**Background**

We are a small firm that builds survey aircraft to order for single customers: grid operators, pipeline owners, coastguards. They want to inspect long lines from places without a runway. We need a fixed-wing inspection drone that takes off and lands vertically and cruises like an aeroplane. We expect to build 40 a year, each finished for its customer.

**Goals**

- Carry 6 kg of the customer's sensors for 3 hours, at 25 m/s or more.
- Hover for at least 4 minutes per flight, take-off and landing included.
- Land under control after any one lift motor stops.
- Take a touchdown at 0.8 m/s, with a sensor hanging 90 mm below its rods, without anything but the landing gear touching the ground.
- Photograph straight down with its own mapping camera.
- Production cost of at most 25,000 euros, without the customer's sensors.

**Constraints**

- Take-off mass at most 45 kg; span at most 4 m.
- Taken apart for a van, no piece longer than 2.4 m.
- Limit load 3.8 g, as for light aircraft of the normal category.
- Sensors clamp on two 15 mm rods at 60 mm centres, with M12 ends. They need 24 V, 3 A and Ethernet.
- Flights in light rain, and storage with fuel on board.
- A switch that stops every propeller must be at least 250 mm from any blade.
- Our people glue, screw and wire. We have no cleanroom or autoclave. Processes and suppliers are open.

## Design

## What the flight asks

I set the take-off limit at 40 kg, under the 45 allowed, and size everything for it. The dry aircraft with its camera is budgeted at 28.5 kg. After wiring and a small reserve, 10.7 kg remain for fuel, camera and payload together. So with the 0.7 kg camera aboard, 6 kg of payload flies with 4.0 kg of petrol.

The load cases are 3.8 g in flight (1,490 N of lift), hover on all motors and on all but one, and a touchdown at 0.8 m/s with no help from the rotors.

## Decisions

**1. Petrol for cruise, batteries for hover.** Cruise at 27 m/s meets at most about 36 N of drag, or 0.97 kW. At a propeller efficiency of one half, three hours take 5.8 kWh. Batteries at 0.2 kWh/kg would weigh 29 kg, which rules out electric cruise and tilting rotors alike. A 60 cc two-stroke twin turns a 483 mm pusher. Two 7-cell 16 Ah packs in series (52 V) feed the lift rotors, the starter and, through a converter, the electronics.

**2. Two booms.** A pusher keeps exhaust and oil off the camera, but a single tail boom would have to pass through its disc. Two booms clear it, and they also carry the lift rotors and an inverted-U tail. They stand 1,180 apart, which leaves about 49 mm between pusher and rear rotor discs. On its mounts the engine can shift by 2.5 and swing by 5 in 56 before the cups stop it. That leaves 23, or 14 if thrust lifts the rotor tips to the crank's height, where the pusher is widest; at 1,150 the blades would touch there. The rotor axes are 990 apart lengthwise, so the 310 wing chord fits into the 330 between the discs.

**3. Eight rotors in four coaxial pairs.** Four single rotors are cheaper, but losing one leaves a corner without lift. In hover each of eight gives 49 N, and at 4,900 rpm against 3,850 it gives 1.6 times that, 78 N. With one stopped, its partner and the diagonal pair give 78 N each and the other two pairs 118 N each: 392 N, balanced.

**4. Wing and spar.** The wing spans 3,600 and has 0.96 m². A square carbon tube, 30 outside and 26 inside, crosses the centre section. Lift of 746 N a side acts at 0.82 m; weight in wing and boom relieves it to an estimated 390 N m. Over 1,961 mm³ that is 200 MPa. The outer wings slide in on 25.8 square joiners: about 220 N m over 1,293 mm³ is 170 MPa.

**5. Skins without carbon lay-up.** Laid-up carbon would be stiffer, but it needs moulds and many hours for each aircraft. The cost aim decides for sheet formed on one-sided tools and trimmed on a router: 0.9 polycarbonate for the pod, 0.6 ASA for the booms, 0.55 ASA over 3 mm of glass-faced foam for the wing. Tubes, spars and frames carry the main loads.

**6. Booms.** Each is a 40 x 37 carbon tube inside a light shell. A rear pair at full thrust, 156 N, acts 470 from the saddle: 73 N m over 1,683 mm³ is 44 MPa. Milled aluminium blocks and saddles are bonded and pinned on the tube.

**7. Legs that are springs.** Two 7075 leaves, 6 thick, taper from 36 to 14 wide. Each of the four legs gives about 7 N/mm. At 40 kg and 0.8 m/s they sink 14 + √(14² + 30²) = 47 mm. At the mount's edge, 240 from the glide, 329 N makes 366 MPa, against a yield of about 500. The pusher starts 94 above the ground and keeps 47. The payload rods' underside starts at 157 and keeps 110.

**8. Fuel at the balance point.** The 10-litre tank is centred at y = 98, beside the rotors' centre at 95, so burning fuel hardly shifts the balance. The packs sit ahead of it and the engine behind. The payload rods hang between the leg mounts.

**9. Petrol kept from sparks.** The front wing frame parts packs and switches from the tank, with split seals round the cables. The firewall has a 0.3 stainless face. Ignition unit and spark leads stay behind it. Each petrol bay has a drain, and the hose bay has a scoop and slots. The throttle servo still sits in the hose bay and has to leave it.

## Drives, need against supply

- **Lift rotors:** 1.9 N m in hover; motors rated 2, peak 3.1. Direct drive, with two ball bearings taking the thrust.
- **Pusher:** about 50 N available at 30 m/s against 36 N of drag; the engine gives 4.7 N m at 8,000 rpm, without a gearbox.
- **Ailerons, elevators, rudders:** at most 0.7 N m at 35 m/s; servos with 300:1 metal gears give 1 continuous and 2 at stall. Arm and horn are both 20 long, so torque passes one to one.
- **Throttle:** the same servo, on a pushrod with 110 between its ball centres.

## Bought units and wiring

Motors, controllers, engine, propellers, servos, packs, autopilot, computer, camera and carbon tubes are bought. Lift current passes an arming plug, a 250 A fuse in its socket, a solid-state switch and two covered copper bars. Each controller has a 70 A fuse, so one fault costs one rotor. Converter and backup pack both feed the power board for autopilot and servos. The safety switch in the nose cuts lift, ignition and starter. The power plugs under the centre wing float by 1 mm, and guide sleeves centre pod and booms before they touch. Petrol hoses have 3 mm bores.

## Making, at 40 a year

- **Skins:** thermoformed, routed, painted. The tools are cheap and one-sided, so the rims of the pod's and booms' shells get 3° of draft.
- **Frames, ribs, decks:** laser-cut plywood, slotted so that they align themselves, and varnished. Longerons are spruce.
- **Small hatches, fairings, tips, fins, cowl:** sintered nylon, thin-walled, without tools.
- **Ribs at the bolts, rails, saddles, gear mounts:** milled aluminium, drilled in jigs.
- **Legs, trays, plates, ducts:** laser-cut aluminium, bent where needed.
- **Tank:** rotomoulded HDPE, 2 thick, without a seam.
- **Control surfaces:** sawn cedar on bonded fabric hinges.

## Assembly and service

1. Slot and bond frames, keelsons, gear feet and longerons; add cradles and lower shell.
2. Fit gear mounts, floor, power units and engine; bond on the upper shell.
3. Lower the tank in, screw the wing rails over it, then fit hatches, cowl and legs.
4. Load avionics and packs through the top hatch, the camera through the belly.
5. Build the centre wing and set it on the pod. Build booms and stabiliser as one unit, bring it up under the wing, then put in all the wing bolts.
6. Slide on the outer wings; one bolt locks each.
7. Fit propellers, then the arming plug last.

With the centre wing off, the tank lifts out once its stopper and the rails are removed. The payload rods slide out once an end cap is unscrewed.

## Check against the brief

- **6 kg payload:** met, with 4.0 kg of fuel while the camera is aboard. A full tank (7.1 kg) then leaves only 2.9 kg; both together make 43.1 kg, above my limit.
- **3 hours at 25 m/s or more:** to be tested. At 0.6 kg/kWh those 4.0 kg last about 3.1 hours at 30 m/s, without counting what the alternator draws. That leaves 0.19 kWh over three hours, and the payload's 72 W alone take 0.22, so 30 m/s is too fast. Cruise is therefore set to 27 m/s, where even an unchanged 36 N of drag leaves 0.8 kWh for the alternator.
- **Hover, 4 minutes:** met by calculation. 80 % of 16 Ah at 145 A lasts 5.3 minutes.
- **One motor out:** thrust suffices, but the partner's 78 N ask about 3.0 N m of a motor rated 2, with a peak of 3.1. Whether the windings stand that for a whole landing has to be worked out, or the motors must be larger. Control to be tested.
- **Touchdown at 0.8 m/s:** met by calculation for a level landing, where a 90 mm sensor keeps 20 mm of air. A landing on one leg first is to be tested.
- **Mapping camera:** met; it looks straight down through a 70 opening in the belly hatch.
- **Mass and span:** 40 kg by budget against 45, and 3,600 against 4,000, met.
- **Longest piece:** boom with fin and rudder, 2,030, or 2,060 with a front blade turned forward, against 2,400; met.
- **3.8 g:** at 200 and 170 MPa, against a strength of about 600, spar and joiner hold by calculation away from the lock bolt. Its 6.6 hole weakens the spar's lower wall, which is in tension; the stress beside it has to be worked out. The glued joints need a proof load.
- **Rods, power, Ethernet:** 15 mm rods at 60 centres with M12 ends, and a socket with 24 V, 3 A and Ethernet; met.
- **Switch distance:** about 300 against 250, met.
- **Light rain:** to be tested. Wells are plugged and bays drained, but the lift motors' windings are open to the air, and the wells round the motors let water into the booms, where the controllers lie. Coated windings and sealed controllers have to be specified.
- **Storage with fuel on board:** missed. The petrol bays are drained and the hose bay is aired, but the throttle servo shares that bay. Before release it must move ahead of the sealed front wing frame and pull the throttle through a Bowden cable, which costs some friction. Its seat, the cable's way past the tank and through the firewall, the return spring and the friction against the servo's 1 N m have to be worked out. Petrol also cracks polycarbonate, so the pod's skin needs a petrol-proof lining in these bays, which isn't in the model yet.
- **Cost:** not costed, so the 25,000 euros aren't shown to suffice; parts, bought units and hours have to be added up before release. Formed skins, laser-cut frames and printed small parts serve it.

A weak spot I accept: the thin skins dent if handled carelessly.

Hover uses 95 % of the motors' rated torque, and that only by calculation. Torque and winding heat must be measured; if they pass the rating, larger motors have to go in.

The gap between pusher and rear rotors is small, and blades that meet would bring the aircraft down. Before release it must be measured and shown to be enough with the engine hard against its stops and the booms bent by full thrust, or the booms must stand wider apart, with a longer centre wing and stabiliser.

The model doesn't have the servo's move yet: it still has the throttle servo with its pushrod in the hose bay.

design.py (build123d, millimetres) builds the pieces and their assembly, and ends with product, the parts list, where each made piece names the folder of its shop programs. Its other words: bodies: what moves as one, the first standing still; joins: how the copies of a body hold; joints: a tree, each at 0 in the pose drawn; loops: pins that close a linkage; cables: drawn only; order: each copy with the way it comes from, and how far; show: about six seconds of the product at work; yearly: how many are made in a year; spec: the ratings, loads, sizes and flows of such a product; drives: what moves each axis; tools: tool points with their payload; balances: it walks, flies, swims or balances. Part 1 of 5:

FILE: design.py
"""Twin-boom hybrid VTOL inspection drone: eight coaxial lift rotors, a petrol pusher, an inverted-U tail.

x runs along the span (port is +x), y aft, z up. Heights count from a datum just under the belly, which the skids hold STANCE above the ground.
"""

import math
from bisect import bisect
from collections import namedtuple
from functools import cache

from build123d import *


# ---- Fits and stock
BOND = 0.12  # epoxy line between a skin and what it lies on
SEAM = 0.08  # half of the epoxy line between two shells
PLAY = 0.15  # of a slot or bore over what is bonded into it
THIN, PLY, THICK = 4, 6, 9
CLEAR = {3: 3.4, 4: 4.5, 5: 5.5, 6: 6.6}
PITCH = {3: 0.5, 4: 0.7, 5: 0.8, 6: 1, 12: 0.75}
NUT_SEAT = 6.4  # of a bond-in flange nut M4
SEAM_TAPE, NOSE_LAP = (16, 0.3), 0.03  # glass tape inside the seams; the share of the chord that it covers at a nose
DRILL_POINT = math.tan(math.radians(20))  # slope of the floor of a drilled seat
LEAN = math.tan(math.radians(3))  # draft at the rim of a shell

# ---- Hulls: rows of y, half width, bottom, top; height of the seam; fullness above and below it; wall
Hull = namedtuple("Hull", "rows mid upper lower wall")
POD = Hull(((-922, 0, 110, 110), (-897, 44, 73, 130), (-827, 76, 49, 159), (-700, 102, 29, 192), (-520, 119, 18, 223), (-300, 122, 15, 239),
            (-80, 120, 16, 248), (150, 118, 18, 253), (320, 116, 23, 255), (500, 112, 38, 253)), 110, 2.8, 2.2, 0.9)
BOOM = Hull(((-700, 0, 186, 186), (-685, 19, 168, 202), (-635, 36, 150, 221), (-540, 48, 135, 237), (-400, 53, 130, 245), (-290, 54, 129, 250),
             (470, 54, 129, 250), (800, 49, 137, 252), (955, 40, 141, 251), (1080, 28, 145, 248), (1190, 9, 155, 238)), 186, 2.7, 2.7, 0.6)
HATCH = POD._replace(wall=1.4)  # hatch and rim are stiffer than the pod's skin, to keep the gasket squeezed between the screws
POD_END, BOOM_END = 499.6, 954.8
BOOM_NOTCH = (-95, 260)  # where the wing lies in the booms
PRINT_WALL = 1.2
PRINT_RIB, PRINT_BOSS, TIP_WALL = 1.5, 2, 0.9  # their bulkheads, the wall round a tube or pin, and of a wing tip

# ---- Wing: Clark Y, upper side raised to 13 %; per cent of the chord from the nose, per cent from the chord line
CLARK_Y = {1: ((0, 0), (0.5, 1.25), (1.25, 2.1), (2.5, 3.2), (5, 4.8), (10, 6.8), (20, 8.9), (30, 9.6), (40, 9.6), (50, 9.1), (60, 8), (70, 6.6), (80, 4.7), (90, 2.5), (100, 0)),
           -1: ((0, 0), (0.5, 1), (1.25, 1.5), (2.5, 1.95), (5, 2.4), (10, 2.73), (15, 2.83), (20, 2.74), (25, 2.61), (30, 2.444))}
SPAN, ROOT_CHORD, TIP_CHORD = 3600, 310, 185
INCIDENCE, DIHEDRAL = 2, 0.7
FLAT = 0.7  # part of the chord over which the underside is flat
EDGE = 1.5  # half thickness of the trailing edge
SKIN, WING_SKIN = 0.45, 0.55  # of the stabiliser, and the outer face of the wing's sandwich
# Foam under a glass face lines the wing's skins between these shares of the chord. At 3.8 g they carry 5 N/mm
CORE, CORE_SHARES, RIB_SHOULDER = 3, (0.06, 0.88), -238  # ahead of the shoulder the core passes over the joiner's ribs
WING_Y, WING_Z = 240, 205  # trailing edge, flat underside; places in the wing are measured from these
CENTRE, PANEL, ROOT_GAP = 660, 1100, 1  # half of the centre section, length of an outer panel
SPAR, SPAR_WALL, SPAR_R, SPAR_AT = 30, 2, 2.5, (-215, 20.5)  # roll-wrapped carbon: 390 N m at 3.8 g is 200 MPa, a third of its strength
JOINER, JOINER_WALL, JOINER_R, JOINER_IN = 25.8, 1.8, 1.5, 200  # the next size of the telescoping carbon tube
LOCK_X, NUT_BLOCK = 480, (20, 22)  # the bolt that locks a joiner from below
JOINER_NOSE, DOWEL_NOSE = (14, 17), (9, 3)  # length and size at the tip of their lead-ins
REAR_TUBE, DOWEL, REAR_AT = 10, 8, (-80, 12)
HARD_RIB, RIB_END, FOOT, FOOT_DROP, BOLT_SEAT, BOLT_YS = 12, -60, 16, 0.6, 16, (-265, -120)
# Guide sleeves round the wing bolts catch from 2 aside, and have centred pod or boom before the plugs touch
GUIDE, GUIDE_TIP, GUIDE_SEAT, GUIDE_BORE = (8.9, 6.3, 15.5), (7, 2.5), (9, 4), (9.2, 12, 11)
HARD_RIB_YS, TRUSS_WEB, TRUSS_R, TRUSS_APEX_Y = (-275, -72.5), 2.2, 2.2, -163  # a hard rib is milled out to a truss; the leads pass under its apex
CENTRE_RIB_XS = (220, 390)
CABLE_WINDOW, CABLE_AT = (50, 20), (-167, 16)
PANEL_RIBS = ((0, THICK), (140, PLY), (284, PLY), (540, THIN), (790, THIN), (990, THIN))  # inner face, thickness
WEB_YS, WEB_LAP = (-192, -164), 13  # main spar web at the first and the last rib, height of its half laps
CAP = (10, 2)  # carbon strips on the web's edges: 7 kN each at 3.8 g, 350 MPa
SHEAR_BLOCK, EDGE_STRIP = 24, (-9.5, -2)  # height of the blocks between joiner and web; the strip in the trailing edge
AILERON_FROM, AILERON_TO = 290, 990
SURFACE_CHORD, HINGE_GAP, END_GAP, TAPE = 65, 0.5, 2, (24, 0.5)  # all control surfaces, their hinge strip
AILERON_THICK, AILERON_THROW, TAIL_THROW, THROTTLE_THROW = 17.5, 20, 25, 75
FAIRING_REACH, ROOT_FILLET, WELL = {POD: 126, BOOM: 68}, {POD: 14, BOOM: 8}, 12
WELL_PLUG, WELL_PLUG_ZS = (12.4, 12), {POD: (246, 244), BOOM: (246, 246)}  # silicone plugs keep the rain out of the bolts' wells
WING_DRAIN, WING_DRAIN_XS, WING_DRAIN_Y = 5, (140, 465), -24  # behind the core of the centre wing's lower skin
FAIRING_WALL, FAIRING_EDGE, NOSE_PLAY = {POD: 1.2, BOOM: 1.6}, 1, 0.4
FAIRING_SPLICE = (260, 10)  # y and spigot: the pod's fairing is longer than the printer's room
FAIRING_TAIL_WALL = 1.8  # no wing lies under this part

# ---- Booms
BOOM_X, TUBE, TUBE_BORE, TUBE_Z, TUBE_YS = 590, 40, 37, 180, (-480, 1030)  # keeps the rear rotors off the pusher when the engine is hard against its stops
ROTOR_YS = (-400, 590)
BLOCK, BLOCK_ZS, BLOCK_Y, BLOCK_SCREW_X = (47, 8), (145, 226), 44, 18
BLOCK_POST, BLOCK_R = 8, 2.5  # a post for each screw and for the pin
BLOCK_THREAD, SADDLE_THREAD = (10, 12), (16, 19)  # tapped and drilled depth
PLATE = (48, 98, 3)
MOTOR_WELL = (86, 106, 34)
SADDLE, SADDLE_BOTTOM, SADDLE_BOLT_X = (68, 12), 153, 27
TUBE_PIN, TUBE_PIN_SEAT, CONE_PIN_Y = (3, 20), 3.02, 1024  # pins place and clock saddles, motor blocks and tail cone on the tube
TRAY_YS, TRAY, TRAY_Z, TRAY_TAB = (-191, 356), (40, 180, 3), 149, 24
NOSE_FORMER_Y, TAIL_FORMER_Y = -474, 760
ESC, ESC_Y, ESC_SCREW_Y, ESC_WINDOW = (32, 84, 18), 43.5, 38.5, (38, 176, 5)
FORMER_WEB = 4.5

# ---- Lift units
MOTOR_D, MOTOR_H, MOTOR_BASE, MOTOR_STATOR, MOTOR_PCD = 80, 34, 6, 72, 32  # 7215 outrunner, four M4 on a 32 circle
ROTOR_D, ROTOR_PITCH, ROTOR_HUB, ROTOR_PCD, ROTOR_WASHER, PILOT = 660, 216, (36, 12), 20, (28, 2.5), 10  # 26 x 8.5 inch
ROTOR_ANGLES = {"port front upper": -28, "port front lower": 4, "port rear upper": 70, "port rear lower": 32,
                "starboard front upper": 44, "starboard front lower": -15, "starboard rear upper": -41, "starboard rear lower": 82}

# ---- Tail
TAIL_TE, TAIL_THICK, TAIL_EDGE, TAIL_FLAT = 1330, 22, 2.5, (1153, 1220)
FIN_LE, STAB_LE, FIN_ZS, CORNER_R = 1005, 1095, (262, 455), 45
KEEL_ZS = (150, 126)  # underside of the fin at its nose and at the hinge
STAB_X, STAB_RIB_XS = 485, (68, 204, 340)
TAIL_SPAR_Y, TAIL_ROD_Y, TAIL_CABLE_Y, TAIL_PLUG_Y = 1130, 1242, 1143, 1180
STAB_TUBE, FIN_TUBE, FIN_ROD, FIN_SPAR_ZS, TAIL_DOWEL, DOWEL_SEAT = 12, 10, 6, (160, 450), 5, 5.1
PIN, PIN_OUT, PIN_SCREW, CORNER_WEB = (9.9, 96), 52, 30, 3
ELEVATOR_HORN_X, RUDDER_ZS = 400, (148, 454)  # in a tail strike the keel lands before the rudder

# ---- Servos and linkages
SERVO_W, SERVO_XS, SERVO_YS, SERVO_EAR, SERVO_EAR_XS, SERVO_ARM = 15, (-32.5, -4.5), (-27, 9), 6, (-12.5, -10.5), 20  # from the arm's hub
SERVO_LEAD_X, ARM_ROOM = -22, 13.5
BAY_XS, BAY_YS, BAY_COVER, BAY_DEPTH, BAY_FLANGE = (-37, 7), (-38, 22), 1, 17.8, (7, 5)
BAY_WALL = 1.6  # of the printed box round a servo
BAY_SCREWS = [(x, y) for x in (-31, 2) for y in (-33.5, 17.5)]
HORN, HORN_REACH, HORN_SLOT, HORN_TENON = 3, 20, (20, 42), (10, 6)
BALL_W, BALL_D, LINK_L, LINK_THREAD, PUSHROD, THROTTLE_ROD = 6, 7, 21, 11, 75, 110

STANCE, TRACK, GLIDE = 166, 600, (40, 12)
SKID, SKID_FLAT, SKID_R, SKID_SLOPE, SKID_TOE, SKID_TOE_R, SKID_SCREW_X = (36, 14, 6), 58, 50, 35, 12, 6, 14  # width at the root and at the foot, thickness
# With drift, 250 N at the ground turn a mount by 48 N m: 800 N in a bolt, 1.5 MPa in the glue of a foot, 13 MPa in a keelson
GEAR_BAR, GEAR_PAD, GEAR_ZS, GEAR_X, GEAR_BOLT_Y, GEAR_BOLT_SEAT, GEAR_THREAD = 10, (14, 38), (-12, 10), 53, 12, (7.5, 4.5), (14, 17)
GEAR_FOOT, GEAR_FOOT_TIP = (8, 70), (8, 19)  # thickness and length; depth at its tip and over the skin
KEELSON_TOPS, KEELSON_TAB = {"Front": (54, 54), "Rear": (64, 76)}, (4, 12)  # at the wing frame and at the far end; the tabs' drop and height
# 15 mm rods on 60 centres with M12 ends, the usual seat of camera and scanner clamps; they lie 11 under the belly, and slide out once a cap is off
PAYLOAD_RAIL, PAYLOAD_RAIL_AT, PAYLOAD_AT, ROD_BORE = (15, 13, 486), (30, -1), (0, 30, -46), (15.25, 16.2)
ROD_CAP, ROD_THREAD = (19, 5, 8), (12, 1.75, 12)  # the cap: diameter, height, stud; the thread: diameter, pitch, depth

# ---- Inside the pod
NOSE_FRAME_Y, BAY_FRAME_YS, WING_FRAME_YS, CRADLE_YS, FIREWALL_Y = -763, (-563, -363), (-118, 315), (-20, 200), 500
FACING, FIRE_WAY, FIRE_WAYS, ROD_WAY = 0.3, 10, ((20, 105), (-64, 170), (18, 232)), 16  # the firewall's steel face, its grommets, the throttle rod's hole
IGNITION, IGNITION_Z, IGNITION_SCREW = (66, 42, 22), 72, 39  # on the engine's side of the firewall
LONGERON = 16
RAIL_X, RAIL, RAIL_BUSH, RAIL_THREAD = 60, (12, 15), (10, 15, 1.5), (15, 18)  # the bush: diameter, flange and its thickness
RAIL_EYE, RAIL_EYE_R, EYE_RELIEF = 20, 5.1, 3  # a wing rail swells round each wing bolt
RAIL_HOLE, RAIL_HOLE_PITCH, RAIL_HOLE_ROWS = 10, 13, ((-88, 4), (-1, 4), (182, 9))  # drilled across where it bends least: first y and number
FLOOR_Z, FLOOR_W, FLOOR_WAY_Y = 54, 164, -376
SHELF_Z, SHELF_W, SHELF_TAB, SHELF_SLOT = 201, 96, 40, 7
TANK_YS, TANK_W, TANK_ZS, TANK_RS, TANK_WALL = (-106, 303), 184, (31, 185), (72, 20, 15), 2
BUNG, BUNG_Z, BUNG_NECK, TANK_COVER, RAIL_PAD = 24, 150, 8.5, (132, 263, 0.8), 5
BUNG_SWELL, BUNG_L, TANK_PAD, TANK_PAD_AT = 2, 8, (20, 70, 12), (60, 100)  # the stopper is squeezed by 1 a side, the pads by a quarter
PACK, PACK_Y, PACK_LOOP, STRAP, STRAP_YS = (76, 195, 66), -260.5, (20, 66, 26), (25, 1.5), (-310, -210)
CAMERA_Y, CAMERA, LENS, LENS_HOLE, CAMERA_PLATE, CAMERA_FRAME = -463, (74, 100, 45), (62, 48), 70, (100, 100, 2), (100, 138, 3)
CAMERA_SCREWS, CAMERA_BOLTS, DAMPERS, POSTS, POST_H = (29, 40), (44, 30), (40, 61), (57, 76), 70
BOARD, BOARD_Y, BOARD_HOLES, BOARD_SPACER = (104, 84, 1.6), -424, (48, 38), 6
BOARD_PLUGS = {"converter": (-45, -12), "backup": (45, -12), "autopilot": (-14, -35), "computer": (30, -34), "starboard": (-28, 33), "port": (28, 33), "throttle": (-7.5, 33),
               "ignition": (7, 33), "switch": (47, 9), "lift": (-47, 9), "starter": (-47, 24), "fuel": (47, 24), "arming": (47, -27)}
PLUG_HEIGHTS = {"switch": 5, "lift": 5, "starter": 5, "fuel": 5, "arming": 5}  # the others are 10 high
BUS_BAR, BUS_AT, BUS_STUDS, BUS_HOLDER, BUS_RIB, BUS_COVER, BUS_WALL = (50, 28, 3), (30, 158), (16, 7), (112, 36, 9), 8, (120, 56, 24), 2
SWITCH_AT, SWITCH_SCREW = (-58, 98), 26
ARMING_XS, ARMING_Z, ARMING_SIZE, ARMING_SCREWS, ARMING_PLUG = (38, 108), 88, (30, 22), (80, 21), (19, 14, 16)  # the plug: body, tongue and its length
BAYONET = (3, 18, 6, 90)  # its lugs: diameter, span, depth in the socket, turn
RADAR_Y, RADAR_WINDOW = -548, (36, 20)
SIDE_WAY, TANK_WINDOW_Z = (100, 138, 14), 120  # cable holes beside the tank
SIGNAL_LEADS, PHASE_LEAD = ((0, 3.5, 3), (3.3, 0, 3), (0, -3.5, 2.5)), ((0, 0, 5),)  # in the port and in the starboard hole: x, z and diameter
LIFT_WAY, LIFT_WAY_AT, LIFT_LEADS = (48, 16), (32, 216), ((-16, 0, 6.5), (0, 0, 6.5), (16, 0, 7))  # likewise above the tank; the leads' plugs and lugs pass the holes
LIFT_SEAL_OVER, SIDE_SEAL_OVER = 1.5, 1.1  # what the seals are larger than their holes
PLUG, PLUG_Y, PLUG_OFF, SOCKET_H, SMALL_PLUG, SMALL_PLUG_AT = (12, 44, 11), 78, 9, 24, (16, 8, 14), (-150, 16)  # a power plug's middle lies PLUG_OFF inboard of its rib
# A power plug floats by 1 each way on two shoulder screws, against 0.8 of scatter at most; its gasket is squeezed by a quarter
PLUG_RIM, PLUG_EARS, PLUG_SCREW_Y, PLUG_FLOAT, PLUG_DEPTH, PLUG_LEAD_IN, PLUG_GASKET, SHOULDER = 2, (68, 2.8), 29, 1, 8, 1.5, (3, 2.2), (4, 3)
SOCKET_COVER, SOCKET_XS, SOCKET_FRAME = 0.6, (-18, 7), (3.5, 6.5)  # the opening leaves room for the leads; the frame's ledge and height
HATCH_YS, HATCH_WS, HATCH_RS, HATCH_GAP, RIM_OUT, RIM_IN = (-835, -400, -138), (96, 180, 180), (30, 400, 25), 0.6, 9, 12  # the seam crosses the nose
HATCH_SCREWS, HATCH_NUT, HATCH_LIFT, GASKET = ((47.5, -790), (67, -585), (85.5, -375), (55, -143.5)), (4.5, 3.8), 0.2, (9, 12, 3)
NOTCH = (24, 13)  # for a fingertip, at the edge of each hatch
PITOT_Z, PITOT_D, PITOT_YS = 77, 8, (-908, -756)
PROBE = (4, 70)  # screws into the mouth under the nose for flight
DRAINS, DRAIN_D = ((-600, 5), (-670, 6)), 6  # y, and twenty-fourths of the half turn down from the seam
STATIC_AT, STATIC_PORT = (-371, 7), (9, 0.8, 6)  # here the skin's pressure is static within 3 % of the dynamic, from 0 to 8 degrees of attack; flange and barb
KEEL_DRAIN_YS = (-109, -11, 209, 334)  # at the low end of each bay that holds petrol
Panel = namedtuple("Panel", "side ys width")
SERVICE = {"Upper service": Panel(1, (346, 478), 124), "Lower service": Panel(-1, (366, 478), 100), "Belly": Panel(-1, (CAMERA_Y - 71, CAMERA_Y + 71), 120),
           "Power": Panel(-1, (-340, -204), 100)}  # small hatches
SERVICE_R, SERVICE_WALL, SERVICE_RIM, SERVICE_SCREW_IN, SERVICE_SEAT, SERVICE_GRIP, SERVICE_BOSS = 20, 1.6, (7, 4.5), 9, 5.5, 3.2, 6
VENT_SCOOP, VENT_SCOOP_Y, VENT_SLOT, VENT_SLOT_YS = (24, 28, 8), 402, (56, 6), (430, 442, 454)  # 2 litres a second flush the bay behind the tank
# Converter and starter controller stand on the power hatch, their fins in the air: at 27 m/s a loss of 18 W warms a sink by 13 K
COOLED, COOLED_AT, COOLED_EARS, COOLED_SCREW_Y, SINK, SINK_FIN = (36, 82, 16), (20.5, -272, 25), (12, 100, 2.5), 45.5, (30, 74, 20), (1.2, 4.8)
# In the port side and the keel: y, half of the pod, step from the seam
FITTINGS = {"Safety switch": (-790, -1, 2), "Backup switch": (-530, 1, 3), "Payload socket": (-178, -1, 12), "Filler": (390, -1, 2), "Vent": (425, -1, 5)}
FITTING = (12, 14)

# ---- Engine and cowl
CRANK_Z, MOUNT_PITCH, MOUNT = 170, 84, 20
# The engine idles at 2500 rpm, above its roll on the mounts (1750); when it starts, cups round the mounts stop it after 3 degrees, 5 short of the ducts
SNUBBER, SNUBBER_FLOOR, SNUBBER_ROOM = (28, 25, 17), 2, 4
ENGINE_PLATE, CYLINDER_Y, CYLINDER_STAGGER, CARB_AT, THROTTLE_X, HUB_YS = 5, 65, 6, (45, 44), -25, (161, 185)  # from the mounting face and the crank
PUSHER_D, PUSHER_PITCH, PUSHER_HUB, PUSHER_PCD, PUSHER_WASHER, PUSHER_ANGLE = 483, 305, (48, 20), 29, (42, 5), 20  # 19 x 12 inch
COWL_ROWS = ((500, 112, 38, 253, 110), (548, 107, 48, 252, 119), (595, 96, 65, 247, 132), (643, 77, 86, 236, 148), (690, 52, 112, 216, 164))
SCOOP_ROWS = ((535, 44, 282), (580, 43, 278), (625, 35, 260), (670, 18, 222))  # y, half width, top
COWL_WALL, COWL_LUG, COWL_SCREWS = 1.6, 4, ((63, 225), (50, 235))
COWL_EDGE = ((499, 217), (640, 217), (691, 190))  # y and z of its lower edge, above cylinders and exhaust
DUCT, DUCT_SHEET, DUCT_R, DUCT_LIP, DUCT_ANGLE = (120, 88), 1, 1.5, (143, 14), 17  # length and height; the mouth's outer lip from the firewall's middle
DUCT_ROOF, DUCT_TAB_XS, DUCT_TAB, DUCT_SLOT = (74, 74), (74, 96), 35, (40, 58)  # the roof's width and least x; the slot clears the plug cap
DUCT_SCREWS = ((80, 16), (89, 28))  # x, and drop from the top of a tab

# ---- Worked out from the sizes above
RISE = math.tan(math.radians(INCIDENCE))
SEAT_Z = WING_Z - FOOT_DROP
HARD_RIB_XS = (RAIL_X, BOOM_X - SADDLE_BOLT_X, BOOM_X + SADDLE_BOLT_X)
PLUG_XS = [x - HARD_RIB / 2 - PLUG_OFF for x in HARD_RIB_XS[:2]]
JOINER_XS = (CENTRE - JOINER_IN, CENTRE + AILERON_FROM)
WEB_END = sum(PANEL_RIBS[-1])
WEB_SWEEP = math.atan2(WEB_YS[1] - WEB_YS[0], WEB_END)
HINGE_Y = TAIL_TE - SURFACE_CHORD
TAIL_SLOPE = (TAIL_THICK - TAIL_EDGE) / 2 / (TAIL_TE - TAIL_FLAT[1])
STAB_Z = FIN_ZS[1] + CORNER_R
AXIS_DEPTH = BAY_COVER + 0.1 + SERVO_W / 2
BALL_X = (HORN + BALL_W) / 2
FIREWALL_YS = (FIREWALL_Y - FACING - THICK, FIREWALL_Y - FACING)
FRAME_PLACES = [(NOSE_FRAME_Y, PLY), *((y, PLY) for y in BAY_FRAME_YS + WING_FRAME_YS), (sum(FIREWALL_YS) / 2, THICK)]
FRAME_FACES = (WING_FRAME_YS[0] - PLY / 2, WING_FRAME_YS[1] + PLY / 2)
TANK_BAY = (FRAME_FACES[0] + PLY, FRAME_FACES[1] - PLY)
NOTCHES = {POD: TANK_BAY, BOOM: BOOM_NOTCH}  # with the wing off, the pod is open from frame to frame
RAIL_HOLE_YS = [first + k * RAIL_HOLE_PITCH for first, count in RAIL_HOLE_ROWS for k in range(count)]
RAIL_YS, RAIL_Z = (TANK_BAY[0] + 0.1, TANK_BAY[1] - 0.1), SEAT_Z - RAIL[1] / 2
GEAR_YS = (FRAME_FACES[0] - GEAR_PAD[1] / 2, FRAME_FACES[1] + GEAR_PAD[1] / 2)
KEELSON_X = GEAR_X + (GEAR_FOOT[0] + PLY) / 2 + SEAM
KEELSON_YS = {"Front": (FRAME_FACES[0], BAY_FRAME_YS[1] + PLY / 2), "Rear": (FRAME_FACES[1], FIREWALL_YS[0])}
ENGINE_Y = FIREWALL_Y + MOUNT + SNUBBER_FLOOR
SKID_DROP = STANCE + GEAR_ZS[0] - SKID[2] - GLIDE[1]
SKID_BEND = (SKID_R + SKID[2] / 2) * math.tan(math.radians(SKID_SLOPE / 2))  # from a corner of the leaf's middle line to the ends of its bend
SKID_KNEES = (SKID_FLAT + SKID_BEND, SKID_FLAT + SKID_BEND + SKID_DROP / math.tan(math.radians(SKID_SLOPE)))
PLUG_Z = WING_Z - PLUG_RIM - PLUG_GASKET[1]
PLUG_SEAT_Z = PLUG_Z - SHOULDER[1] - PLUG_EARS[1]
ARMING_Y = FRAME_FACES[0] - ARMING_SIZE[1] / 2
TUBE_PINS = [*[(y + way * BLOCK_Y, BLOCK_ZS[0]) for y in ROTOR_YS for way in (-1, 1)], *[(WING_Y + y, SADDLE_BOTTOM) for y in BOLT_YS], (CONE_PIN_Y, BLOCK_ZS[0])]
FLOOR_TOP, DECK_TOP = FLOOR_Z + THIN, POD.mid + PLY / 2 + THIN
CHORD_LINE = Location((0, 0, EDGE), (-INCIDENCE, 0, 0))  # the skins' seam, seen from the flat underside
STAND = Pos(0, 0, STANCE)
WING = Location((0, WING_Y, WING_Z))
OUTER = Location((CENTRE + ROOT_GAP, WING_Y, WING_Z), (0, -DIHEDRAL, 0))
LOW = (Align.CENTER, Align.CENTER, Align.MIN)
HIGH = (Align.CENTER, Align.CENTER, Align.MAX)
CUT = Mode.SUBTRACT


# ---------------------------------------------------------------- Curves and sections

def through(xs, ys, x):
    """The value at x on a smooth curve through the points, which never overshoots them."""
    rates = [(d - c) / (b - a) for a, b, c, d in zip(xs, xs[1:], ys, ys[1:])]
    slopes = [rates[0], *(2 * p * q / (p + q) if p * q > 0 else 0 for p, q in zip(rates, rates[1:])), rates[-1]]
    k = min(max(bisect(xs, x) - 1, 0), len(rates) - 1)
    h = xs[k + 1] - xs[k]
    t = (x - xs[k]) / h
    return (1 + 2 * t) * (1 - t) ** 2 * ys[k] + t * (1 - t) ** 2 * h * slopes[k] + t * t * (3 - 2 * t) * ys[k + 1] + t * t * (t - 1) * h * slopes[k + 1]


def spline(points):
    return Edge.make_spline([Vector(p) for p in points], parameters=list(range(len(points))))


def lines(*points):
    return list(Wire.make_polygon([Vector(p) for p in points], close=False).edges())


def across(y):
    """The plane of a frame at y: its sketch shows x and z."""
    return Plane.XZ.offset(-y)


def block(xs, ys, zs):
    """A box between two places on each axis."""
    return Solid.make_box(*(b - a for a, b in (xs, ys, zs)), Plane((xs[0], ys[0], zs[0])))


def rod(start, end, d):
    way = Vector(end) - Vector(start)
    return Solid.make_cylinder(d / 2, way.length, Plane(start, z_dir=way))


def corners(x, y):
    return [(i * x, j * y) for i in (1, -1) for j in (1, -1)]


def pair(x, y):
    return [(x, y), (-x, y)]


@cache
def station(hull, y, inset=0.0):
    """Place, half width, depth and height of a hull's section, inset under its skin."""
    nose = hull.rows[0][0]
    roots = [math.sqrt(row[0] - nose) for row in hull.rows]
    outlines = ([row[1] for row in hull.rows], [hull.mid - row[2] for row in hull.rows], [row[3] - hull.mid for row in hull.rows])
    sizes, after = ([through(roots, line, math.sqrt(at - nose)) for line in outlines] for at in (y, y + 0.001))
    slopes = [(b - a) / 0.001 for a, b in zip(sizes, after)]
    shift = inset * math.sin(math.atan(sum(slopes) / 3)) * max(0, 1 - (y - nose) / 100)
    return (y + shift, *(r + s * shift - inset * math.hypot(1, s) for r, s in zip(sizes, slopes)))


def bow(width, rise, power, mid, seam=0.0, steps=24):
    """Half a rounded section as (x, z), from +x over the top, or under the bottom if rise is negative."""
    points = []
    for k in range(steps + 1):
        c, s = math.cos(math.pi * k / steps), abs(math.sin(math.pi * k / steps))
        r = (abs(c) ** power + s ** power) ** (-1 / power)
        points.append(((width - LEAN * abs(rise) * r * s) * r * c, mid + math.copysign(seam, rise) * (1 - s) + rise * r * s))
    return points


def arch(hull, y, side, inset=0.0, seam=0.0):
    """Points over the upper (side 1) or lower (-1) half of a hull's section."""
    y, width, depth, height = station(hull, y, inset)
    return [Vector(x, y, z) for x, z in bow(width, *((height, hull.upper) if side > 0 else (-depth, hull.lower)), hull.mid, seam)]


def skin_height(hull, side, x, y, inset=0.0):
    """The height of a hull's back (side 1) or belly (-1) at (x, y)."""
    y, width, depth, height = station(hull, y, inset)
    return through(*zip(*bow(width, *((height, hull.upper) if side > 0 else (-depth, hull.lower)), hull.mid, steps=120)[::-1]), x)


def oval(hull, width, depth, height, mid):
    return Face(Wire([spline(bow(width, height, hull.upper, mid)), spline(bow(width, -depth, hull.lower, mid))]))


def hull_face(hull, y, thickness=0.0, inset=None):
    """The outline of a frame of that thickness, bonded into the hull at y."""
    ends = [station(hull, y + way * thickness / 2, hull.wall + BOND if inset is None else inset) for way in (-1, 1)]
    return oval(hull, *(min(a, b) for a, b in zip(ends[0][1:], ends[1][1:])), hull.mid)


def hull_body(hull, start, end, inset=0.0, count=9):
    ys = [start + (end - start) * k / (count - 1) for k in range(count)]
    return Solid.make_loft([(across(y) * hull_face(hull, y, inset=inset)).outer_wire() for y in ys])


def stations(hull, end):
    """Places of the sections, close together at the nose."""
    nose, ys = hull.rows[0][0], [hull.rows[0][0] + 0.1]
    while ys[-1] < end - 45:
        ys.append(ys[-1] + min(0.6 + 0.3 * (ys[-1] - nose), 30))
    return [*ys, end]


def hull_skin(hull, end, side, inset):
    return Face.make_surface_from_array_of_points([arch(hull, y, side, inset, SEAM) for y in stations(hull, end)], tol=0.01, min_deg=3)


@cache
def half_shell(hull, end, side, inset=0.0):
    """One half of a hull's skin, from its nose to an open end: an outer and an inner loft, closed along the rim."""
    skins = [hull_skin(hull, end, side, inset + depth) for depth in (0, hull.wall)]
    edges = [skin.edges().sort_by(SortBy.LENGTH) for skin in skins]
    tips = [Edge.make_line(e[0] @ 0, e[0] @ 1) for e in edges]
    ends = [Edge.make_line(edges[0][1] @ t, edges[1][1] @ t) for t in (0, 1)]
    caps = [Face(Wire([e[0], tip])) for e, tip in zip(edges, tips)]
    rim = Face(Wire([*edges[0][2:], *edges[1][2:], *tips, *ends]))
    return Solid(Shell([*skins, *caps, rim, Face(Wire([edges[0][1], edges[1][1], *ends]))])).fix()


def foil_point(chord, side, root, inset):
    """A point (y, z) of the wing section from the trailing edge and the chord line; root is the square root of its share of the chord."""
    roots, heights = [math.sqrt(p / 100) for p, h in CLARK_Y[side]], [h / 100 for p, h in CLARK_Y[side]]
    a, b = (Vector(chord * (u * u - 1), side * (chord * through(roots, heights, u) + EDGE * min(u / math.sqrt(1 - FLAT), 1))) for u in (root, root + 1e-5))
    way = (b - a).normalized()
    return a + Vector(way.Y, -way.X) * side * inset


def foil_points(chord, side, inset, tail, seam=0.0, steps=20):
    """The upper or lower side of the section, from the nose to tail short of the trailing edge."""
    last = 1 if side > 0 else math.sqrt(1 - FLAT)
    points = [foil_point(chord, side, last * k / steps, inset) for k in range(steps + 1)]
    points[0] = Vector(inset - chord, side * seam)
    if side > 0:
        return [*points[:-1], Vector(-tail, EDGE - inset + tail / 4)]
    return [*points, Vector(-tail, inset - EDGE - tail * RISE)]


def foil_edges(points, side):
    return [spline(points)] if side > 0 else [spline(points[:-1]), *lines(*points[-2:])]


def skin_section(chord, side):
    outer, inner = foil_points(chord, side, 0, 0.6, SEAM), foil_points(chord, side, WING_SKIN, WING_SKIN, SEAM)
    back = lines(outer[-1], (0, side * (EDGE - 0.6)), (0, side * SEAM), (-WING_SKIN, side * SEAM), inner[-1])
    return Face(Wire([*foil_edges(outer, side), *back, *foil_edges(inner, side), *lines(inner[0], outer[0])]))


def level(point):
    """A point of the section, measured from the flat underside."""
    return Vector(0, EDGE) + point.rotate(Axis.Z, -INCIDENCE)


def on_chord(y, z):
    """The place along the chord line of a point that is measured from the flat underside."""
    return Vector(y, z - EDGE).rotate(Axis.Z, INCIDENCE).X


def foil_face(chord, inset=WING_SKIN + BOND, swell=0.0):
    """The whole section; swell grows it at the nose and toward the tail, for a root fillet."""
    sides = []
    for side in (1, -1):
        points = foil_points(chord, side, inset, inset)
        grown = foil_points(chord, side, inset - swell, inset - swell)
        shares = [max(0, 1 - (p.X + chord) / chord / 0.3) ** 2 + 0.7 * (side > 0) * max(0, (p.X + chord) / chord / 0.6 - 2 / 3) ** 2 for p in points]
        sides.append([level(p + (q - p) * share) for p, q, share in zip(points, grown, shares)])
    return Face(Wire([*foil_edges(sides[0], 1), *lines(sides[0][-1], sides[1][-1]), *foil_edges(sides[1], -1)]))


def foil_height(chord, side, y, inset=WING_SKIN + BOND):
    points = [level(p) for p in foil_points(chord, side, inset, inset, steps=80)[4:]]
    a, b = next((a, b) for a, b in zip(points, points[1:]) if b.X >= y)
    return a.Y + (b.Y - a.Y) * (y - a.X) / (b.X - a.X)


def core_face(chord, side, grow=0.0, longer=0.0):
    """The section of the core under a wing's skin; grown, it is the room that a rib leaves for it."""
    first, last = (math.sqrt(share + way * longer / chord) for share, way in zip(CORE_SHARES, (-1, 1)))
    ys = [chord * ((first + (last - first) * k / 16) ** 2 - 1) for k in range(17)]
    outer, inner = ([(y, foil_height(chord, side, y, WING_SKIN + BOND + depth)) for y in ys] for depth in (-4 * grow, CORE + grow))
    return Face(Wire([spline(outer), *lines(outer[-1], inner[-1]), spline(inner), *lines(inner[0], outer[0])]))


def panel_chord(x):
    return ROOT_CHORD + (TIP_CHORD - ROOT_CHORD) * x / PANEL


def tail_half(y):
    """Half the thickness of the tail section behind its flat."""
    return TAIL_EDGE / 2 + (TAIL_TE - y) * TAIL_SLOPE


def tail_face(nose, inset=0.0, end=HINGE_Y - HINGE_GAP):
    """The section of fins and stabiliser: a round nose, a flat for the servo bay, a wedge."""
    length, top, bend = TAIL_FLAT[0] - nose, TAIL_THICK / 2 - inset, TAIL_FLAT[1]
    outline = lambda u: Vector(nose + length * u * u, TAIL_THICK / 2 * math.sqrt(1 - abs(1 - u * u) ** (length / 28)))
    points = [Vector(nose + inset, 0)]
    for k in range(1, 14):
        way = (outline(k / 14 + 1e-4) - outline(k / 14)).normalized()
        points.append(outline(k / 14) + Vector(way.Y, -way.X) * inset)
    points.append(Vector(TAIL_FLAT[0], top))
    edges = [spline([Vector(p.X, -p.Y) for p in points[:0:-1]] + points)]
    for side in (1, -1):
        blend = [Vector(y, side * t) for y, t in ((bend - 6, top), (bend, top), (bend + 6, tail_half(bend + 6) - inset))]
        edges += [*lines((TAIL_FLAT[0], side * top), blend[0]), Edge.make_bezier(*blend), *lines(blend[2], (end, side * (tail_half(end) - inset)))]
    return Face(Wire([*edges, *lines((end, tail_half(end) - inset), (end, inset - tail_half(end)))]))


def nose_tape(section, inset, lap):
    """The tape's section inside the nose of section(inset)."""
    with BuildSketch() as tape:
        add(section(inset))
        with Locations((tape.sketch.bounding_box().min.X, 0)):
            Rectangle(2 * (lap - inset), 100, mode=Mode.INTERSECT)
        add(section(inset + SEAM_TAPE[1]), mode=CUT)
    return tape.face()


def upright(z):
    """The plane of a fin's section at z: its sketch shows y and the thickness."""
    return Plane((0, 0, z), x_dir=(0, 1, 0), z_dir=(0, 0, 1))


# ---------------------------------------------------------------- Pod

def hatch_outline(grow=0.0):
    """The hatch opening seen from above, grown all round; the lift packs come straight out of its wide part."""
    edge = [(width / 2, y) for y, width in zip(HATCH_YS, HATCH_WS)]
    with BuildSketch() as outline:
        Polygon(*edge, *[(-x, y) for x, y in edge[::-1]], align=None)
        for y, radius in zip(HATCH_YS, HATCH_RS):
            fillet(outline.vertices().filter_by(lambda v: abs(v.Y - y) < 1e-6), radius)
        if grow:
            offset(amount=grow)
    return outline.face()


def hatch_notch():
    with BuildSketch() as notch:
        with Locations((0, HATCH_YS[0])):
            SlotOverall(*NOTCH)
    return notch.sketch


def wing_notch(hull):
    return block((-200, 200), NOTCHES[hull], (SEAT_Z, 300))


def on_skin(y, side, k):
    """A point of the pod's skin and the way straight in."""
    here, aft = arch(POD, y, side), arch(POD, y + 1, side)
    return here[k], (here[k + 1] - here[k - 1]).cross(aft[k] - here[k]).normalized() * side


def on_back(x, y):
    """The point of the pod's back over (x, y), and the way straight in."""
    point = lambda x, y: Vector(x, y, skin_height(POD, 1, x, y))
    return point(x, y), (point(x, y + 1) - point(x, y - 1)).cross(point(x + 0.5, y) - point(x - 0.5, y)).normalized()


def hatch_holes(lift=0.0):
    """Place and inward direction of the hatch's screws; the hatch lies HATCH_LIFT above the skin, on its gasket."""
    return [(place + (0, 0, lift), way) for screw in HATCH_SCREWS for place, way in (on_back(*side) for side in pair(*screw))]


def skin_holes(side):
    """Place, inward direction and diameter of the holes for the fittings, of the static ports and drains low on the pod's sides, and of the drains in its keel."""
    holes = [(*on_skin(*where), FITTING[0] + 0.2) for where in FITTINGS.values() if where[1] == side]
    drains = [(y, k) for y, step in (STATIC_AT, *DRAINS) for k in (step, 24 - step)] + [(y, 12) for y in KEEL_DRAIN_YS]
    return holes + [(*on_skin(y, side, k), DRAIN_D) for y, k in drains if side < 0]


def service_outline(panel, grow=0.0):
    with BuildSketch() as outline:
        with Locations((0, sum(panel.ys) / 2)):
            RectangleRounded(panel.width + 2 * grow, panel.ys[1] - panel.ys[0] + 2 * grow, SERVICE_R + grow)
    return outline.face()


def service_prism(panel, grow=0.0):
    return extrude(Pos(0, 0, POD.mid) * service_outline(panel, grow), 200, dir=(0, 0, panel.side), mode=Mode.PRIVATE)


def service_seats(panel):
    """Where the bosses of a small hatch lie on its frame; z points out."""
    side, (front, back) = panel.side, panel.ys
    return [Location((0, y, POD.mid + side * (station(POD, y)[3 if side > 0 else 2] - SERVICE_SEAT)), (90 - 90 * side, 0, 0)) for y in (front + SERVICE_SCREW_IN, back - SERVICE_SCREW_IN)]


def belly_openings():
    """The slots of the gear's feet."""
    with BuildSketch() as openings:
        with Locations(*[place for y in GEAR_YS for place in pair(GEAR_X, y)]):
            RectangleRounded(GEAR_FOOT[0] + 2.4, GEAR_PAD[1] + 2.4, 3.1)
    return openings.sketch


def make_pod_lower_shell():
    with BuildPart() as shell:
        add(half_shell(POD, POD_END, -1))
        extrude(belly_openings(), POD.mid - 20, mode=CUT)
        add(rod((0, POD.rows[0][0], PITOT_Z), (0, NOSE_FRAME_Y, PITOT_Z), PITOT_D + 0.2), mode=CUT)
        add(rod((ARMING_XS[1], ARMING_Y, ARMING_Z), (ARMING_XS[1] + 20, ARMING_Y, ARMING_Z), ARMING_PLUG[0] + 1), mode=CUT)
        add([service_prism(panel) for panel in SERVICE.values() if panel.side < 0], mode=CUT)
        add([rod(place - way * 3, place + way * 5, d) for place, way, d in skin_holes(-1)], mode=CUT)
    return shell.part


def make_pod_upper_shell():
    with BuildPart() as shell:
        add(half_shell(POD, POD_END, 1))
        extrude(hatch_outline(), 300, dir=(0, 0, 1), mode=CUT)
        extrude(hatch_notch(), 300, mode=CUT)
        add([wing_notch(POD), service_prism(SERVICE["Upper service"])], mode=CUT)
        add([rod(place - way * 3, place + way * 5, d) for place, way, d in skin_holes(1)], mode=CUT)
    return shell.part


def service_body(panel, inset, past=12):
    return hull_body(POD, panel.ys[0] - past, panel.ys[1] + past, inset, 5)


def make_service_hatch(name):
    """Flush in the skin; two sunk screws draw its bosses down on the frame. The camera looks through the one in the belly."""
    panel = SERVICE[name]
    with BuildPart() as room:
        add(service_body(panel, SERVICE_WALL, 13))
        with Locations(*service_seats(panel)):
            Cylinder(SERVICE_BOSS, 10, align=LOW, mode=CUT)
    with BuildPart() as hatch:
        add(service_body(panel, 0))
        add(room.part, mode=CUT)
        add(service_prism(panel, -HATCH_GAP), mode=Mode.INTERSECT)
        with Locations(*service_seats(panel)):
            Cylinder(CLEAR[3] / 2, 10, align=LOW, mode=CUT)
            with Locations((0, 0, SERVICE_GRIP)):
                Cylinder(3.2, 10, align=LOW, mode=CUT)
        with BuildSketch():
            with Locations((panel.width / 2, sum(panel.ys) / 2)):
                SlotOverall(*NOTCH, rotation=90)
            if name == "Belly":
                with Locations((0, CAMERA_Y)):
                    Circle(LENS_HOLE / 2)
        extrude(amount=300, mode=CUT)
    return hatch.part


def make_vented_hatch():
    """Under the petrol hoses: its scoop blows in, the far larger slots let out; on the ground the heavy vapour sinks through both."""
    (width, length, height), (point, way) = VENT_SCOOP, on_skin(VENT_SCOOP_Y, -1, 12)
    across_scoop = Plane(point, x_dir=way.cross(Vector(1, 0, 0)), z_dir=(1, 0, 0))
    with BuildPart() as hatch:
        add(make_service_hatch("Lower service"))
        with BuildSketch(across_scoop):
            Polygon((-length / 2, -height), (length / 2, 0.5), (length / 2, 1.5), (-length / 2, 1.5), align=None)
        extrude(amount=width / 2, both=True)
        with BuildSketch(across_scoop):
            Polygon((-length / 2 - 3, COWL_WALL - height - 1), (length / 2 - 4, 0.8), (length / 2 - 4, height), (-length / 2 - 3, height), align=None)
        extrude(amount=width / 2 - COWL_WALL, both=True, mode=CUT)
        with BuildSketch():
            with Locations(*[(0, y) for y in VENT_SLOT_YS]):
                SlotOverall(*VENT_SLOT)
        extrude(amount=POD.mid, mode=CUT)
    return hatch.part


def make_power_hatch():
    """Two pads with inserts carry converter and starter controller; the sinks stand out through its windows."""
    x, y, z = COOLED_AT
    with BuildPart() as hatch:
        with BuildSketch(Plane.XY.offset(z)):
            with Locations(*pair(x, y)):
                RectangleRounded(*COOLED[:2], 3)
                RectangleRounded(*COOLED_EARS[:2], 3)
        extrude(amount=-z)
        add(service_body(SERVICE["Power"], SERVICE_WALL / 2), mode=Mode.INTERSECT)
        add(make_service_hatch("Power"))
        with Locations(*[(x, y, z) for x, y in pair(x, y)]):
            Box(SINK[0] + 0.6, SINK[1] + 0.6, z, align=HIGH, mode=CUT)
            with Locations((0, COOLED_SCREW_Y), (0, -COOLED_SCREW_Y)):
                Cylinder(2, 7, align=HIGH, mode=CUT)
    return hatch.part


def make_service_frame(name):
    """Bonded behind the opening: a ledge for the hatch, and two lugs with inserts."""
    panel, (reach, thickness) = SERVICE[name], SERVICE_RIM
    ledge = service_body(panel, SERVICE_WALL + 0.3, 14)
    with BuildPart() as room:
        add(service_body(panel, SERVICE_WALL + thickness, 13))
        add(service_prism(panel, -reach))
        with Locations(*service_seats(panel)):
            Cylinder(SERVICE_BOSS + 3.5, 16, mode=CUT)
    with BuildPart() as frame:
        add(service_body(panel, POD.wall + BOND))
        add(service_prism(panel, reach), mode=Mode.INTERSECT)
        add(service_prism(panel) - ledge, mode=CUT)
        add(room.part, mode=CUT)
        with Locations(*service_seats(panel)):
            Cylinder(SERVICE_BOSS + 0.5, 10, align=LOW, mode=CUT)
            Cylinder(2, 20, mode=CUT)
    return frame.part


def make_hatch():
    with BuildPart() as hatch:
        add(half_shell(HATCH, POD_END, 1))
        extrude(hatch_outline(-HATCH_GAP), 300, dir=(0, 0, 1), mode=Mode.INTERSECT)
        add([rod(place - way * 3, place + way * 5, CLEAR[3]) for place, way in hatch_holes()], mode=CUT)
    return hatch.part


RIM_TAPE = 2.3
RIM_INSET = POD.wall + RIM_TAPE + BOND


def hatch_band(inset, thickness, outer, inner):
    """A band that follows the hatch's seam under the skin, with the holes of the nuts."""
    patch = (hull_skin(POD, POD_END, 1, inset) & extrude(hatch_outline(outer + 4), 300, dir=(0, 0, 1))).face()
    with BuildPart() as band:
        thicken(patch, thickness, normal_override=(0, 0, 1))
        extrude(hatch_outline(outer), 300, dir=(0, 0, 1), mode=Mode.INTERSECT)
        extrude(hatch_outline(inner), 300, dir=(0, 0, 1), mode=CUT)
        add([rod(place - way * 3, place + way * 8, HATCH_NUT[0]) for place, way in hatch_holes(HATCH_LIFT)], mode=CUT)
    return band.part


def make_rim_tape():
    """Bonds the rim under the opening's edge, and sinks it so that the hatch lies flush on its gasket."""
    return hatch_band(RIM_INSET - BOND / 2, RIM_TAPE, RIM_OUT, 0)


def make_hatch_rim():
    """The hatch is screwed down on the shoulders of its nuts."""
    return hatch_band(RIM_INSET + HATCH.wall, HATCH.wall, RIM_OUT, -RIM_IN)


def make_hatch_gasket():
    """Runs unbroken inside the screws; the hatch squeezes it by a third."""
    return hatch_band(RIM_INSET, GASKET[2], -GASKET[0], -GASKET[1])


def longeron_edge(y):
    return station(POD, y, POD.wall + BOND)[1] - LEAN * PLY / 2

def frame_sketch(y, thickness):
    """A frame's outline, with the half laps of the longerons."""
    with BuildSketch() as frame:
        add(hull_face(POD, y, thickness))
        with Locations(*pair(longeron_edge(y), POD.mid)):
            Rectangle(LONGERON, PLY + PLAY, mode=CUT)
    return frame.sketch


def make_longeron():
    ys = [NOSE_FRAME_Y - 15 + (POD_END - NOSE_FRAME_Y + 15) * k / 40 for k in range(41)]
    outer, inner = ([(longeron_edge(y) - width, y) for y in ys] for width in (0, LONGERON))
    with BuildPart() as longeron:
        with BuildSketch():
            add(Face(Wire([spline(outer), *lines(outer[-1], inner[-1]), spline(inner), *lines(inner[0], outer[0])])))
            for y, thickness in FRAME_PLACES:
                with Locations((longeron_edge(y) - LONGERON, y)):
                    Rectangle(LONGERON, thickness + PLAY, mode=CUT)
        extrude(amount=PLY / 2, both=True)
    return longeron.part


def make_nose_frame():
    """Open at the top, under the hatch."""
    with BuildPart() as frame:
        with BuildSketch(across(NOSE_FRAME_Y)):
            add(frame_sketch(NOSE_FRAME_Y, PLY))
            with Locations((0, PITOT_Z)):
                Circle((PITOT_D + PLAY) / 2, mode=CUT)
            with Locations(*pair(42, 80)):
                RectangleRounded(48, 36, 15, mode=CUT)
            with Locations((0, DECK_TOP + 50)):
                RectangleRounded(128, 100, 15, mode=CUT)
            with Locations((0, 200)):
                Rectangle(300, 100, mode=CUT)
        extrude(amount=PLY / 2, both=True)
    return frame.part


def keelson_slots(top, foot=0.0, play=PLAY):
    """For the tabs of two keelsons, and for those of the gear's feet beside them."""
    drop, height = KEELSON_TAB
    with BuildSketch() as slots:
        with Locations(*pair(KEELSON_X - foot / 2, top - drop - height / 2)):
            Rectangle(PLY + foot + play, height + PLAY)
    return slots.sketch


def make_bay_frame(k):
    """Open at the top, under the hatch; the floor lies in it."""
    y = BAY_FRAME_YS[k]
    with BuildPart() as frame:
        with BuildSketch(across(y)):
            add(frame_sketch(y, PLY))
            with Locations((0, FLOOR_Z + 100)):
                Rectangle(FLOOR_W + PLAY, 200, mode=CUT)
            with Locations((0, 215)):
                Rectangle(300, 100, mode=CUT)
            with Locations(*pair(97, 138)):
                Circle(8, mode=CUT)
            with Locations((0, 39)):
                SlotOverall(90, 16, mode=CUT)
            if k == 1:
                add(keelson_slots(KEELSON_TOPS["Front"][1]), mode=CUT)
        extrude(amount=PLY / 2, both=True)
    return frame.part


def wing_frame_sketch(y, keelson):
    with BuildSketch() as frame:
        add(frame_sketch(y, PLY))
        with Locations(*pair(RAIL_X, RAIL_Z)):
            Circle((RAIL_BUSH[0] + PLAY) / 2, mode=CUT)
        with Locations(*pair(*SIDE_WAY[:2])):
            Circle(SIDE_WAY[2] / 2, mode=CUT)
        add(keelson_slots(KEELSON_TOPS[keelson][0], GEAR_FOOT[0] + SEAM), mode=CUT)
    return frame.sketch


def make_front_wing_frame():
    """Parts the tank from packs and bus bars: a split seal shuts each of its four ways round the cables."""
    with BuildPart() as frame:
        with BuildSketch(across(WING_FRAME_YS[0])):
            add(wing_frame_sketch(WING_FRAME_YS[0], "Front"))
            with Locations(*pair(*LIFT_WAY_AT)):
                SlotOverall(*LIFT_WAY, mode=CUT)
            with Locations(*[place for way in (1, -1) for place in ((SWITCH_AT[0] + way * SWITCH_SCREW, SWITCH_AT[1]), (ARMING_SCREWS[0], ARMING_Z + way * ARMING_SCREWS[1]))]):
                Circle(NUT_SEAT / 2, mode=CUT)
        extrude(amount=PLY / 2, both=True)
    return frame.part


def make_rear_wing_frame():
    with BuildPart() as frame:
        with BuildSketch(across(WING_FRAME_YS[1])):
            add(wing_frame_sketch(WING_FRAME_YS[1], "Rear"))
            with Locations((0, TANK_WINDOW_Z)):
                RectangleRounded(90, 110, 30, mode=CUT)
            with Locations((0, 230)):
                SlotOverall(90, 22, mode=CUT)
            with Locations((0, SHELF_Z + SHELF_SLOT / 2)):
                Rectangle(SHELF_TAB + PLAY, SHELF_SLOT, mode=CUT)
        extrude(amount=PLY / 2, both=True)
    return frame.part


ROD_WAY_AT = (THROTTLE_X - BALL_X, CRANK_Z + CARB_AT[1] + SERVO_ARM - 2)
DUCT_TAB_ZS = (DUCT[1] / 2, DUCT_SHEET - DUCT[1] / 2)  # both tabs are bent downward, from the top of roof and floor
FIREWALL_SCREWS = [place for screw in (*COWL_SCREWS, (IGNITION_SCREW, IGNITION_Z), *[(x, CRANK_Z + z - drop) for z in DUCT_TAB_ZS for x, drop in DUCT_SCREWS]) for place in pair(*screw)]


def firewall_holes(screw):
    """For the engine's mounts, the screws of cowl, ignition and ducts, the grommets and the throttle rod."""
    with BuildSketch() as holes:
        with Locations(*[(x, CRANK_Z + z) for x, z in corners(MOUNT_PITCH / 2, MOUNT_PITCH / 2)]):
            Circle(CLEAR[6] / 2)
        with Locations(*FIREWALL_SCREWS):
            Circle(screw / 2)
        with Locations(*FIRE_WAYS):
            Circle(FIRE_WAY / 2)
        with Locations(ROD_WAY_AT):
            Circle(ROD_WAY / 2)
    return holes.sketch


def make_firewall():
    y = sum(FIREWALL_YS) / 2
    with BuildPart() as frame:
        with BuildSketch(across(y)):
            add(frame_sketch(y, THICK))
            add(firewall_holes(NUT_SEAT), mode=CUT)
            add(keelson_slots(KEELSON_TOPS["Rear"][1], play=0.4), mode=CUT)  # the narrowest slot that the laser cuts in this board
            with Locations((0, IGNITION_Z)):
                RectangleRounded(50, 42, 16, mode=CUT)
            with Locations((0, CRANK_Z - 10)):
                RectangleRounded(60, 60, 22, mode=CUT)
            with Locations((0, SHELF_Z + SHELF_SLOT / 2)):
                Rectangle(SHELF_TAB + PLAY, SHELF_SLOT, mode=CUT)
        extrude(amount=THICK / 2, both=True)
    return frame.part


def make_firewall_facing():
    """Stainless sheet on the engine's side; it closes the firewall against flame and vapour."""
    with BuildPart() as facing:
        with BuildSketch(across(FIREWALL_Y)):
            add(hull_face(POD, sum(FIREWALL_YS) / 2, THICK))
            add(firewall_holes(CLEAR[4]), mode=CUT)
        extrude(amount=FACING)
    return facing.part


def make_rod_seal():
    """Covers the throttle rod's hole; the rod rises and sinks in its slit."""
    with BuildPart() as seal:
        with BuildSketch(Plane.XZ):
            Circle(ROD_WAY / 2 + 3)
            with Locations((0, -6)):
                SlotOverall(20, 3.6, rotation=90, mode=CUT)
        extrude(amount=-1.5)
    return seal.part


def make_snubber():
    """Clamped between a rubber mount and the engine; its rim meets the rubber's fixed end when the engine rocks."""
    outer, bore, length = SNUBBER
    with BuildPart() as cup:
        Cylinder(outer / 2, length, align=LOW)
        with Locations((0, 0, length)):
            CounterBoreHole(CLEAR[6] / 2, bore / 2, length - SNUBBER_FLOOR)
    return cup.part


def tank_section(grow=0.0):
    with BuildSketch() as section:
        with Locations((0, sum(TANK_ZS) / 2)):
            Rectangle(TANK_W + 2 * grow, TANK_ZS[1] - TANK_ZS[0] + 2 * grow)
        fillet(section.vertices().group_by(Axis.Y)[0], TANK_RS[0] + grow)
        fillet(section.vertices().group_by(Axis.Y)[-1], TANK_RS[1] + grow)
    return section.face()


def make_cradle(k):
    """The tank lies in two of them."""
    with BuildPart() as cradle:
        with BuildSketch(across(CRADLE_YS[k])):
            add(hull_face(POD, CRADLE_YS[k], PLY))
            add(tank_section(0.1), mode=CUT)
            with Locations((0, POD.mid - PLY / 2 + 100)):
                Rectangle(300, 200, mode=CUT)
        extrude(amount=PLY / 2, both=True)
    return cradle.part


def tank_body(inset=0.0):
    with BuildPart() as body:
        extrude(across(sum(TANK_YS) / 2) * tank_section(-inset), (TANK_YS[1] - TANK_YS[0]) / 2 - inset, both=True)
        fillet(body.edges().group_by(Axis.Y)[0] + body.edges().group_by(Axis.Y)[-1], TANK_RS[2] - inset)
        radius = BUNG / 2 + TANK_WALL - inset
        add(rod((0, TANK_YS[1] - 10, BUNG_Z), (0, TANK_YS[1] + BUNG_NECK - inset, BUNG_Z), 2 * radius))
        fillet(body.edges().filter_by(GeomType.CIRCLE).filter_by(lambda edge: edge.is_closed and abs(edge.radius - radius) < 0.01).sort_by(Axis.Y)[0], 1.5 + inset)
    return body.part


def make_tank():
    """10 litres, under the wing at the centre of gravity; the stopper swells inside its moulded neck. With stopper and wing rails out, it lifts out of its cradles."""
    with BuildPart() as tank:
        add(tank_body())
        add(tank_body(TANK_WALL), mode=CUT)
        add(rod((0, TANK_YS[1] + BUNG_NECK / 2, BUNG_Z), (0, TANK_YS[1] + BUNG_NECK, BUNG_Z), BUNG), mode=CUT)
    return tank.part


def make_tank_pad():
    """Foam between the tank's ends and the frames."""
    with BuildPart() as pad:
        with BuildSketch(Plane.XZ):
            RectangleRounded(*TANK_PAD[:2], 4)
        extrude(amount=TANK_PAD[2] / 2, both=True)
    return pad.part


def make_rail_pad():
    """Foam between the tank and its cover, under a wing rail."""
    with BuildPart() as pad:
        with BuildSketch():
            RectangleRounded(RAIL[0], 90, 2)
        extrude(amount=RAIL_PAD)
    return pad.part


def make_tank_cover():
    """Bonded under the wing rails, and comes out with them; it keeps the lift cables and their plugs off the tank."""
    with BuildPart() as cover:
        with BuildSketch():
            RectangleRounded(*TANK_COVER[:2], 4)
        extrude(amount=TANK_COVER[2])
    return cover.part


def make_plug_seat(hull):
    """Drawn about a power plug: two arms with inserts, and a back that is bonded on a wing rail or on the boom's tube."""
    end, gap, back = PLUG_EARS[0] / 2 + 0.5, PLUG[1] / 2 + PLUG_FLOAT + 0.5, PLUG[0] / 2 + PLUG_FLOAT + 0.1
    tube = BOOM_X - PLUG_XS[1]
    with BuildPart() as seat:
        if hull is POD:
            bottom, reach = SEAT_Z - RAIL[1] + SEAM, PLUG_OFF - SEAM
            add(block((back, reach), (-end, end), (bottom, PLUG_Z - PLUG_RIM - 0.5)))
        else:
            bottom, reach = PLUG_SEAT_Z - 10, tube - TUBE / 4
            add(block((tube - TUBE / 2 - 2, reach), (-end, end), (TUBE_Z - 8, TUBE_Z + TUBE / 2 - 1)))
        add([block((-PLUG[0] / 2, reach), ys, (bottom, PLUG_SEAT_Z)) for ys in ((-end, -gap), (gap, end))])
        if hull is BOOM:
            add(rod((tube, -end, TUBE_Z), (tube, end, TUBE_Z), TUBE + 2 * PLAY), mode=CUT)
        else:
            add([block((back, reach), ys, (bottom, PLUG_Z)) for ys in ((-end, EYE_RELIEF - end), (end - EYE_RELIEF, end))], mode=CUT)
        with Locations((0, PLUG_SCREW_Y), (0, -PLUG_SCREW_Y)):
            Cylinder(2, PLUG_SEAT_Z, align=LOW, mode=CUT)
    return seat.part


def make_plug_gasket():
    """Stuck round a power plug's tongue; the socket's face presses on it."""
    with BuildPart() as gasket:
        with BuildSketch():
            RectangleRounded(PLUG[0] + 2 * PLUG_RIM, PLUG[1] + 2 * PLUG_RIM, PLUG_RIM)
            Rectangle(PLUG[0] - 2.8, PLUG[1] - 2.8, mode=CUT)
        extrude(amount=PLUG_GASKET[0])
    return gasket.part


def make_wing_rail():
    """Held between the wing frames by a screw in each end; the screws clamp on metal bushes. An eye round each wing bolt makes up for its hole."""
    bolts = [(0, WING_Y + y) for y in BOLT_YS]
    with BuildPart() as rail:
        with BuildSketch() as outline:
            with Locations((0, RAIL_YS[0])):
                Rectangle(RAIL[0], RAIL_YS[1] - RAIL_YS[0], align=(Align.CENTER, Align.MIN))
            with Locations(*bolts):
                Circle(RAIL_EYE / 2)
            fillet(outline.vertices().filter_by(lambda v: abs(abs(v.X) - RAIL[0] / 2) < 1e-6).sort_by(Axis.Y)[2:-2], RAIL_EYE_R)
        extrude(amount=-RAIL[1])
        with Locations(*bolts):
            CounterBoreHole(3, GUIDE_SEAT[0] / 2, GUIDE_SEAT[1])
        for y, way in zip(RAIL_YS, (1, -1)):
            add([rod((0, y, -RAIL[1] / 2), (0, y + way * depth, -RAIL[1] / 2), d) for depth, d in zip(RAIL_THREAD, (5, 4.2))], mode=CUT)
        with Locations(*[Location((0, y, -RAIL[1] / 2), (0, 90, 0)) for y in RAIL_HOLE_YS]):
            Hole(RAIL_HOLE / 2)
    return rail.part


def make_guide_sleeve():
    """Bonded in a wing rail or a saddle; its tapered end finds the foot of a hard rib."""
    (outer, bore, length), (tip, taper) = GUIDE, GUIDE_TIP
    with BuildPart() as sleeve:
        with BuildSketch(Plane.XZ):
            Polygon((bore / 2, 0), (outer / 2, 0), (outer / 2, length - taper), (tip / 2, length), (bore / 2, length), align=None)
        revolve()
    return sleeve.part


FLOOR_YS = (BAY_FRAME_YS[0] - PLY / 2, FRAME_FACES[0])
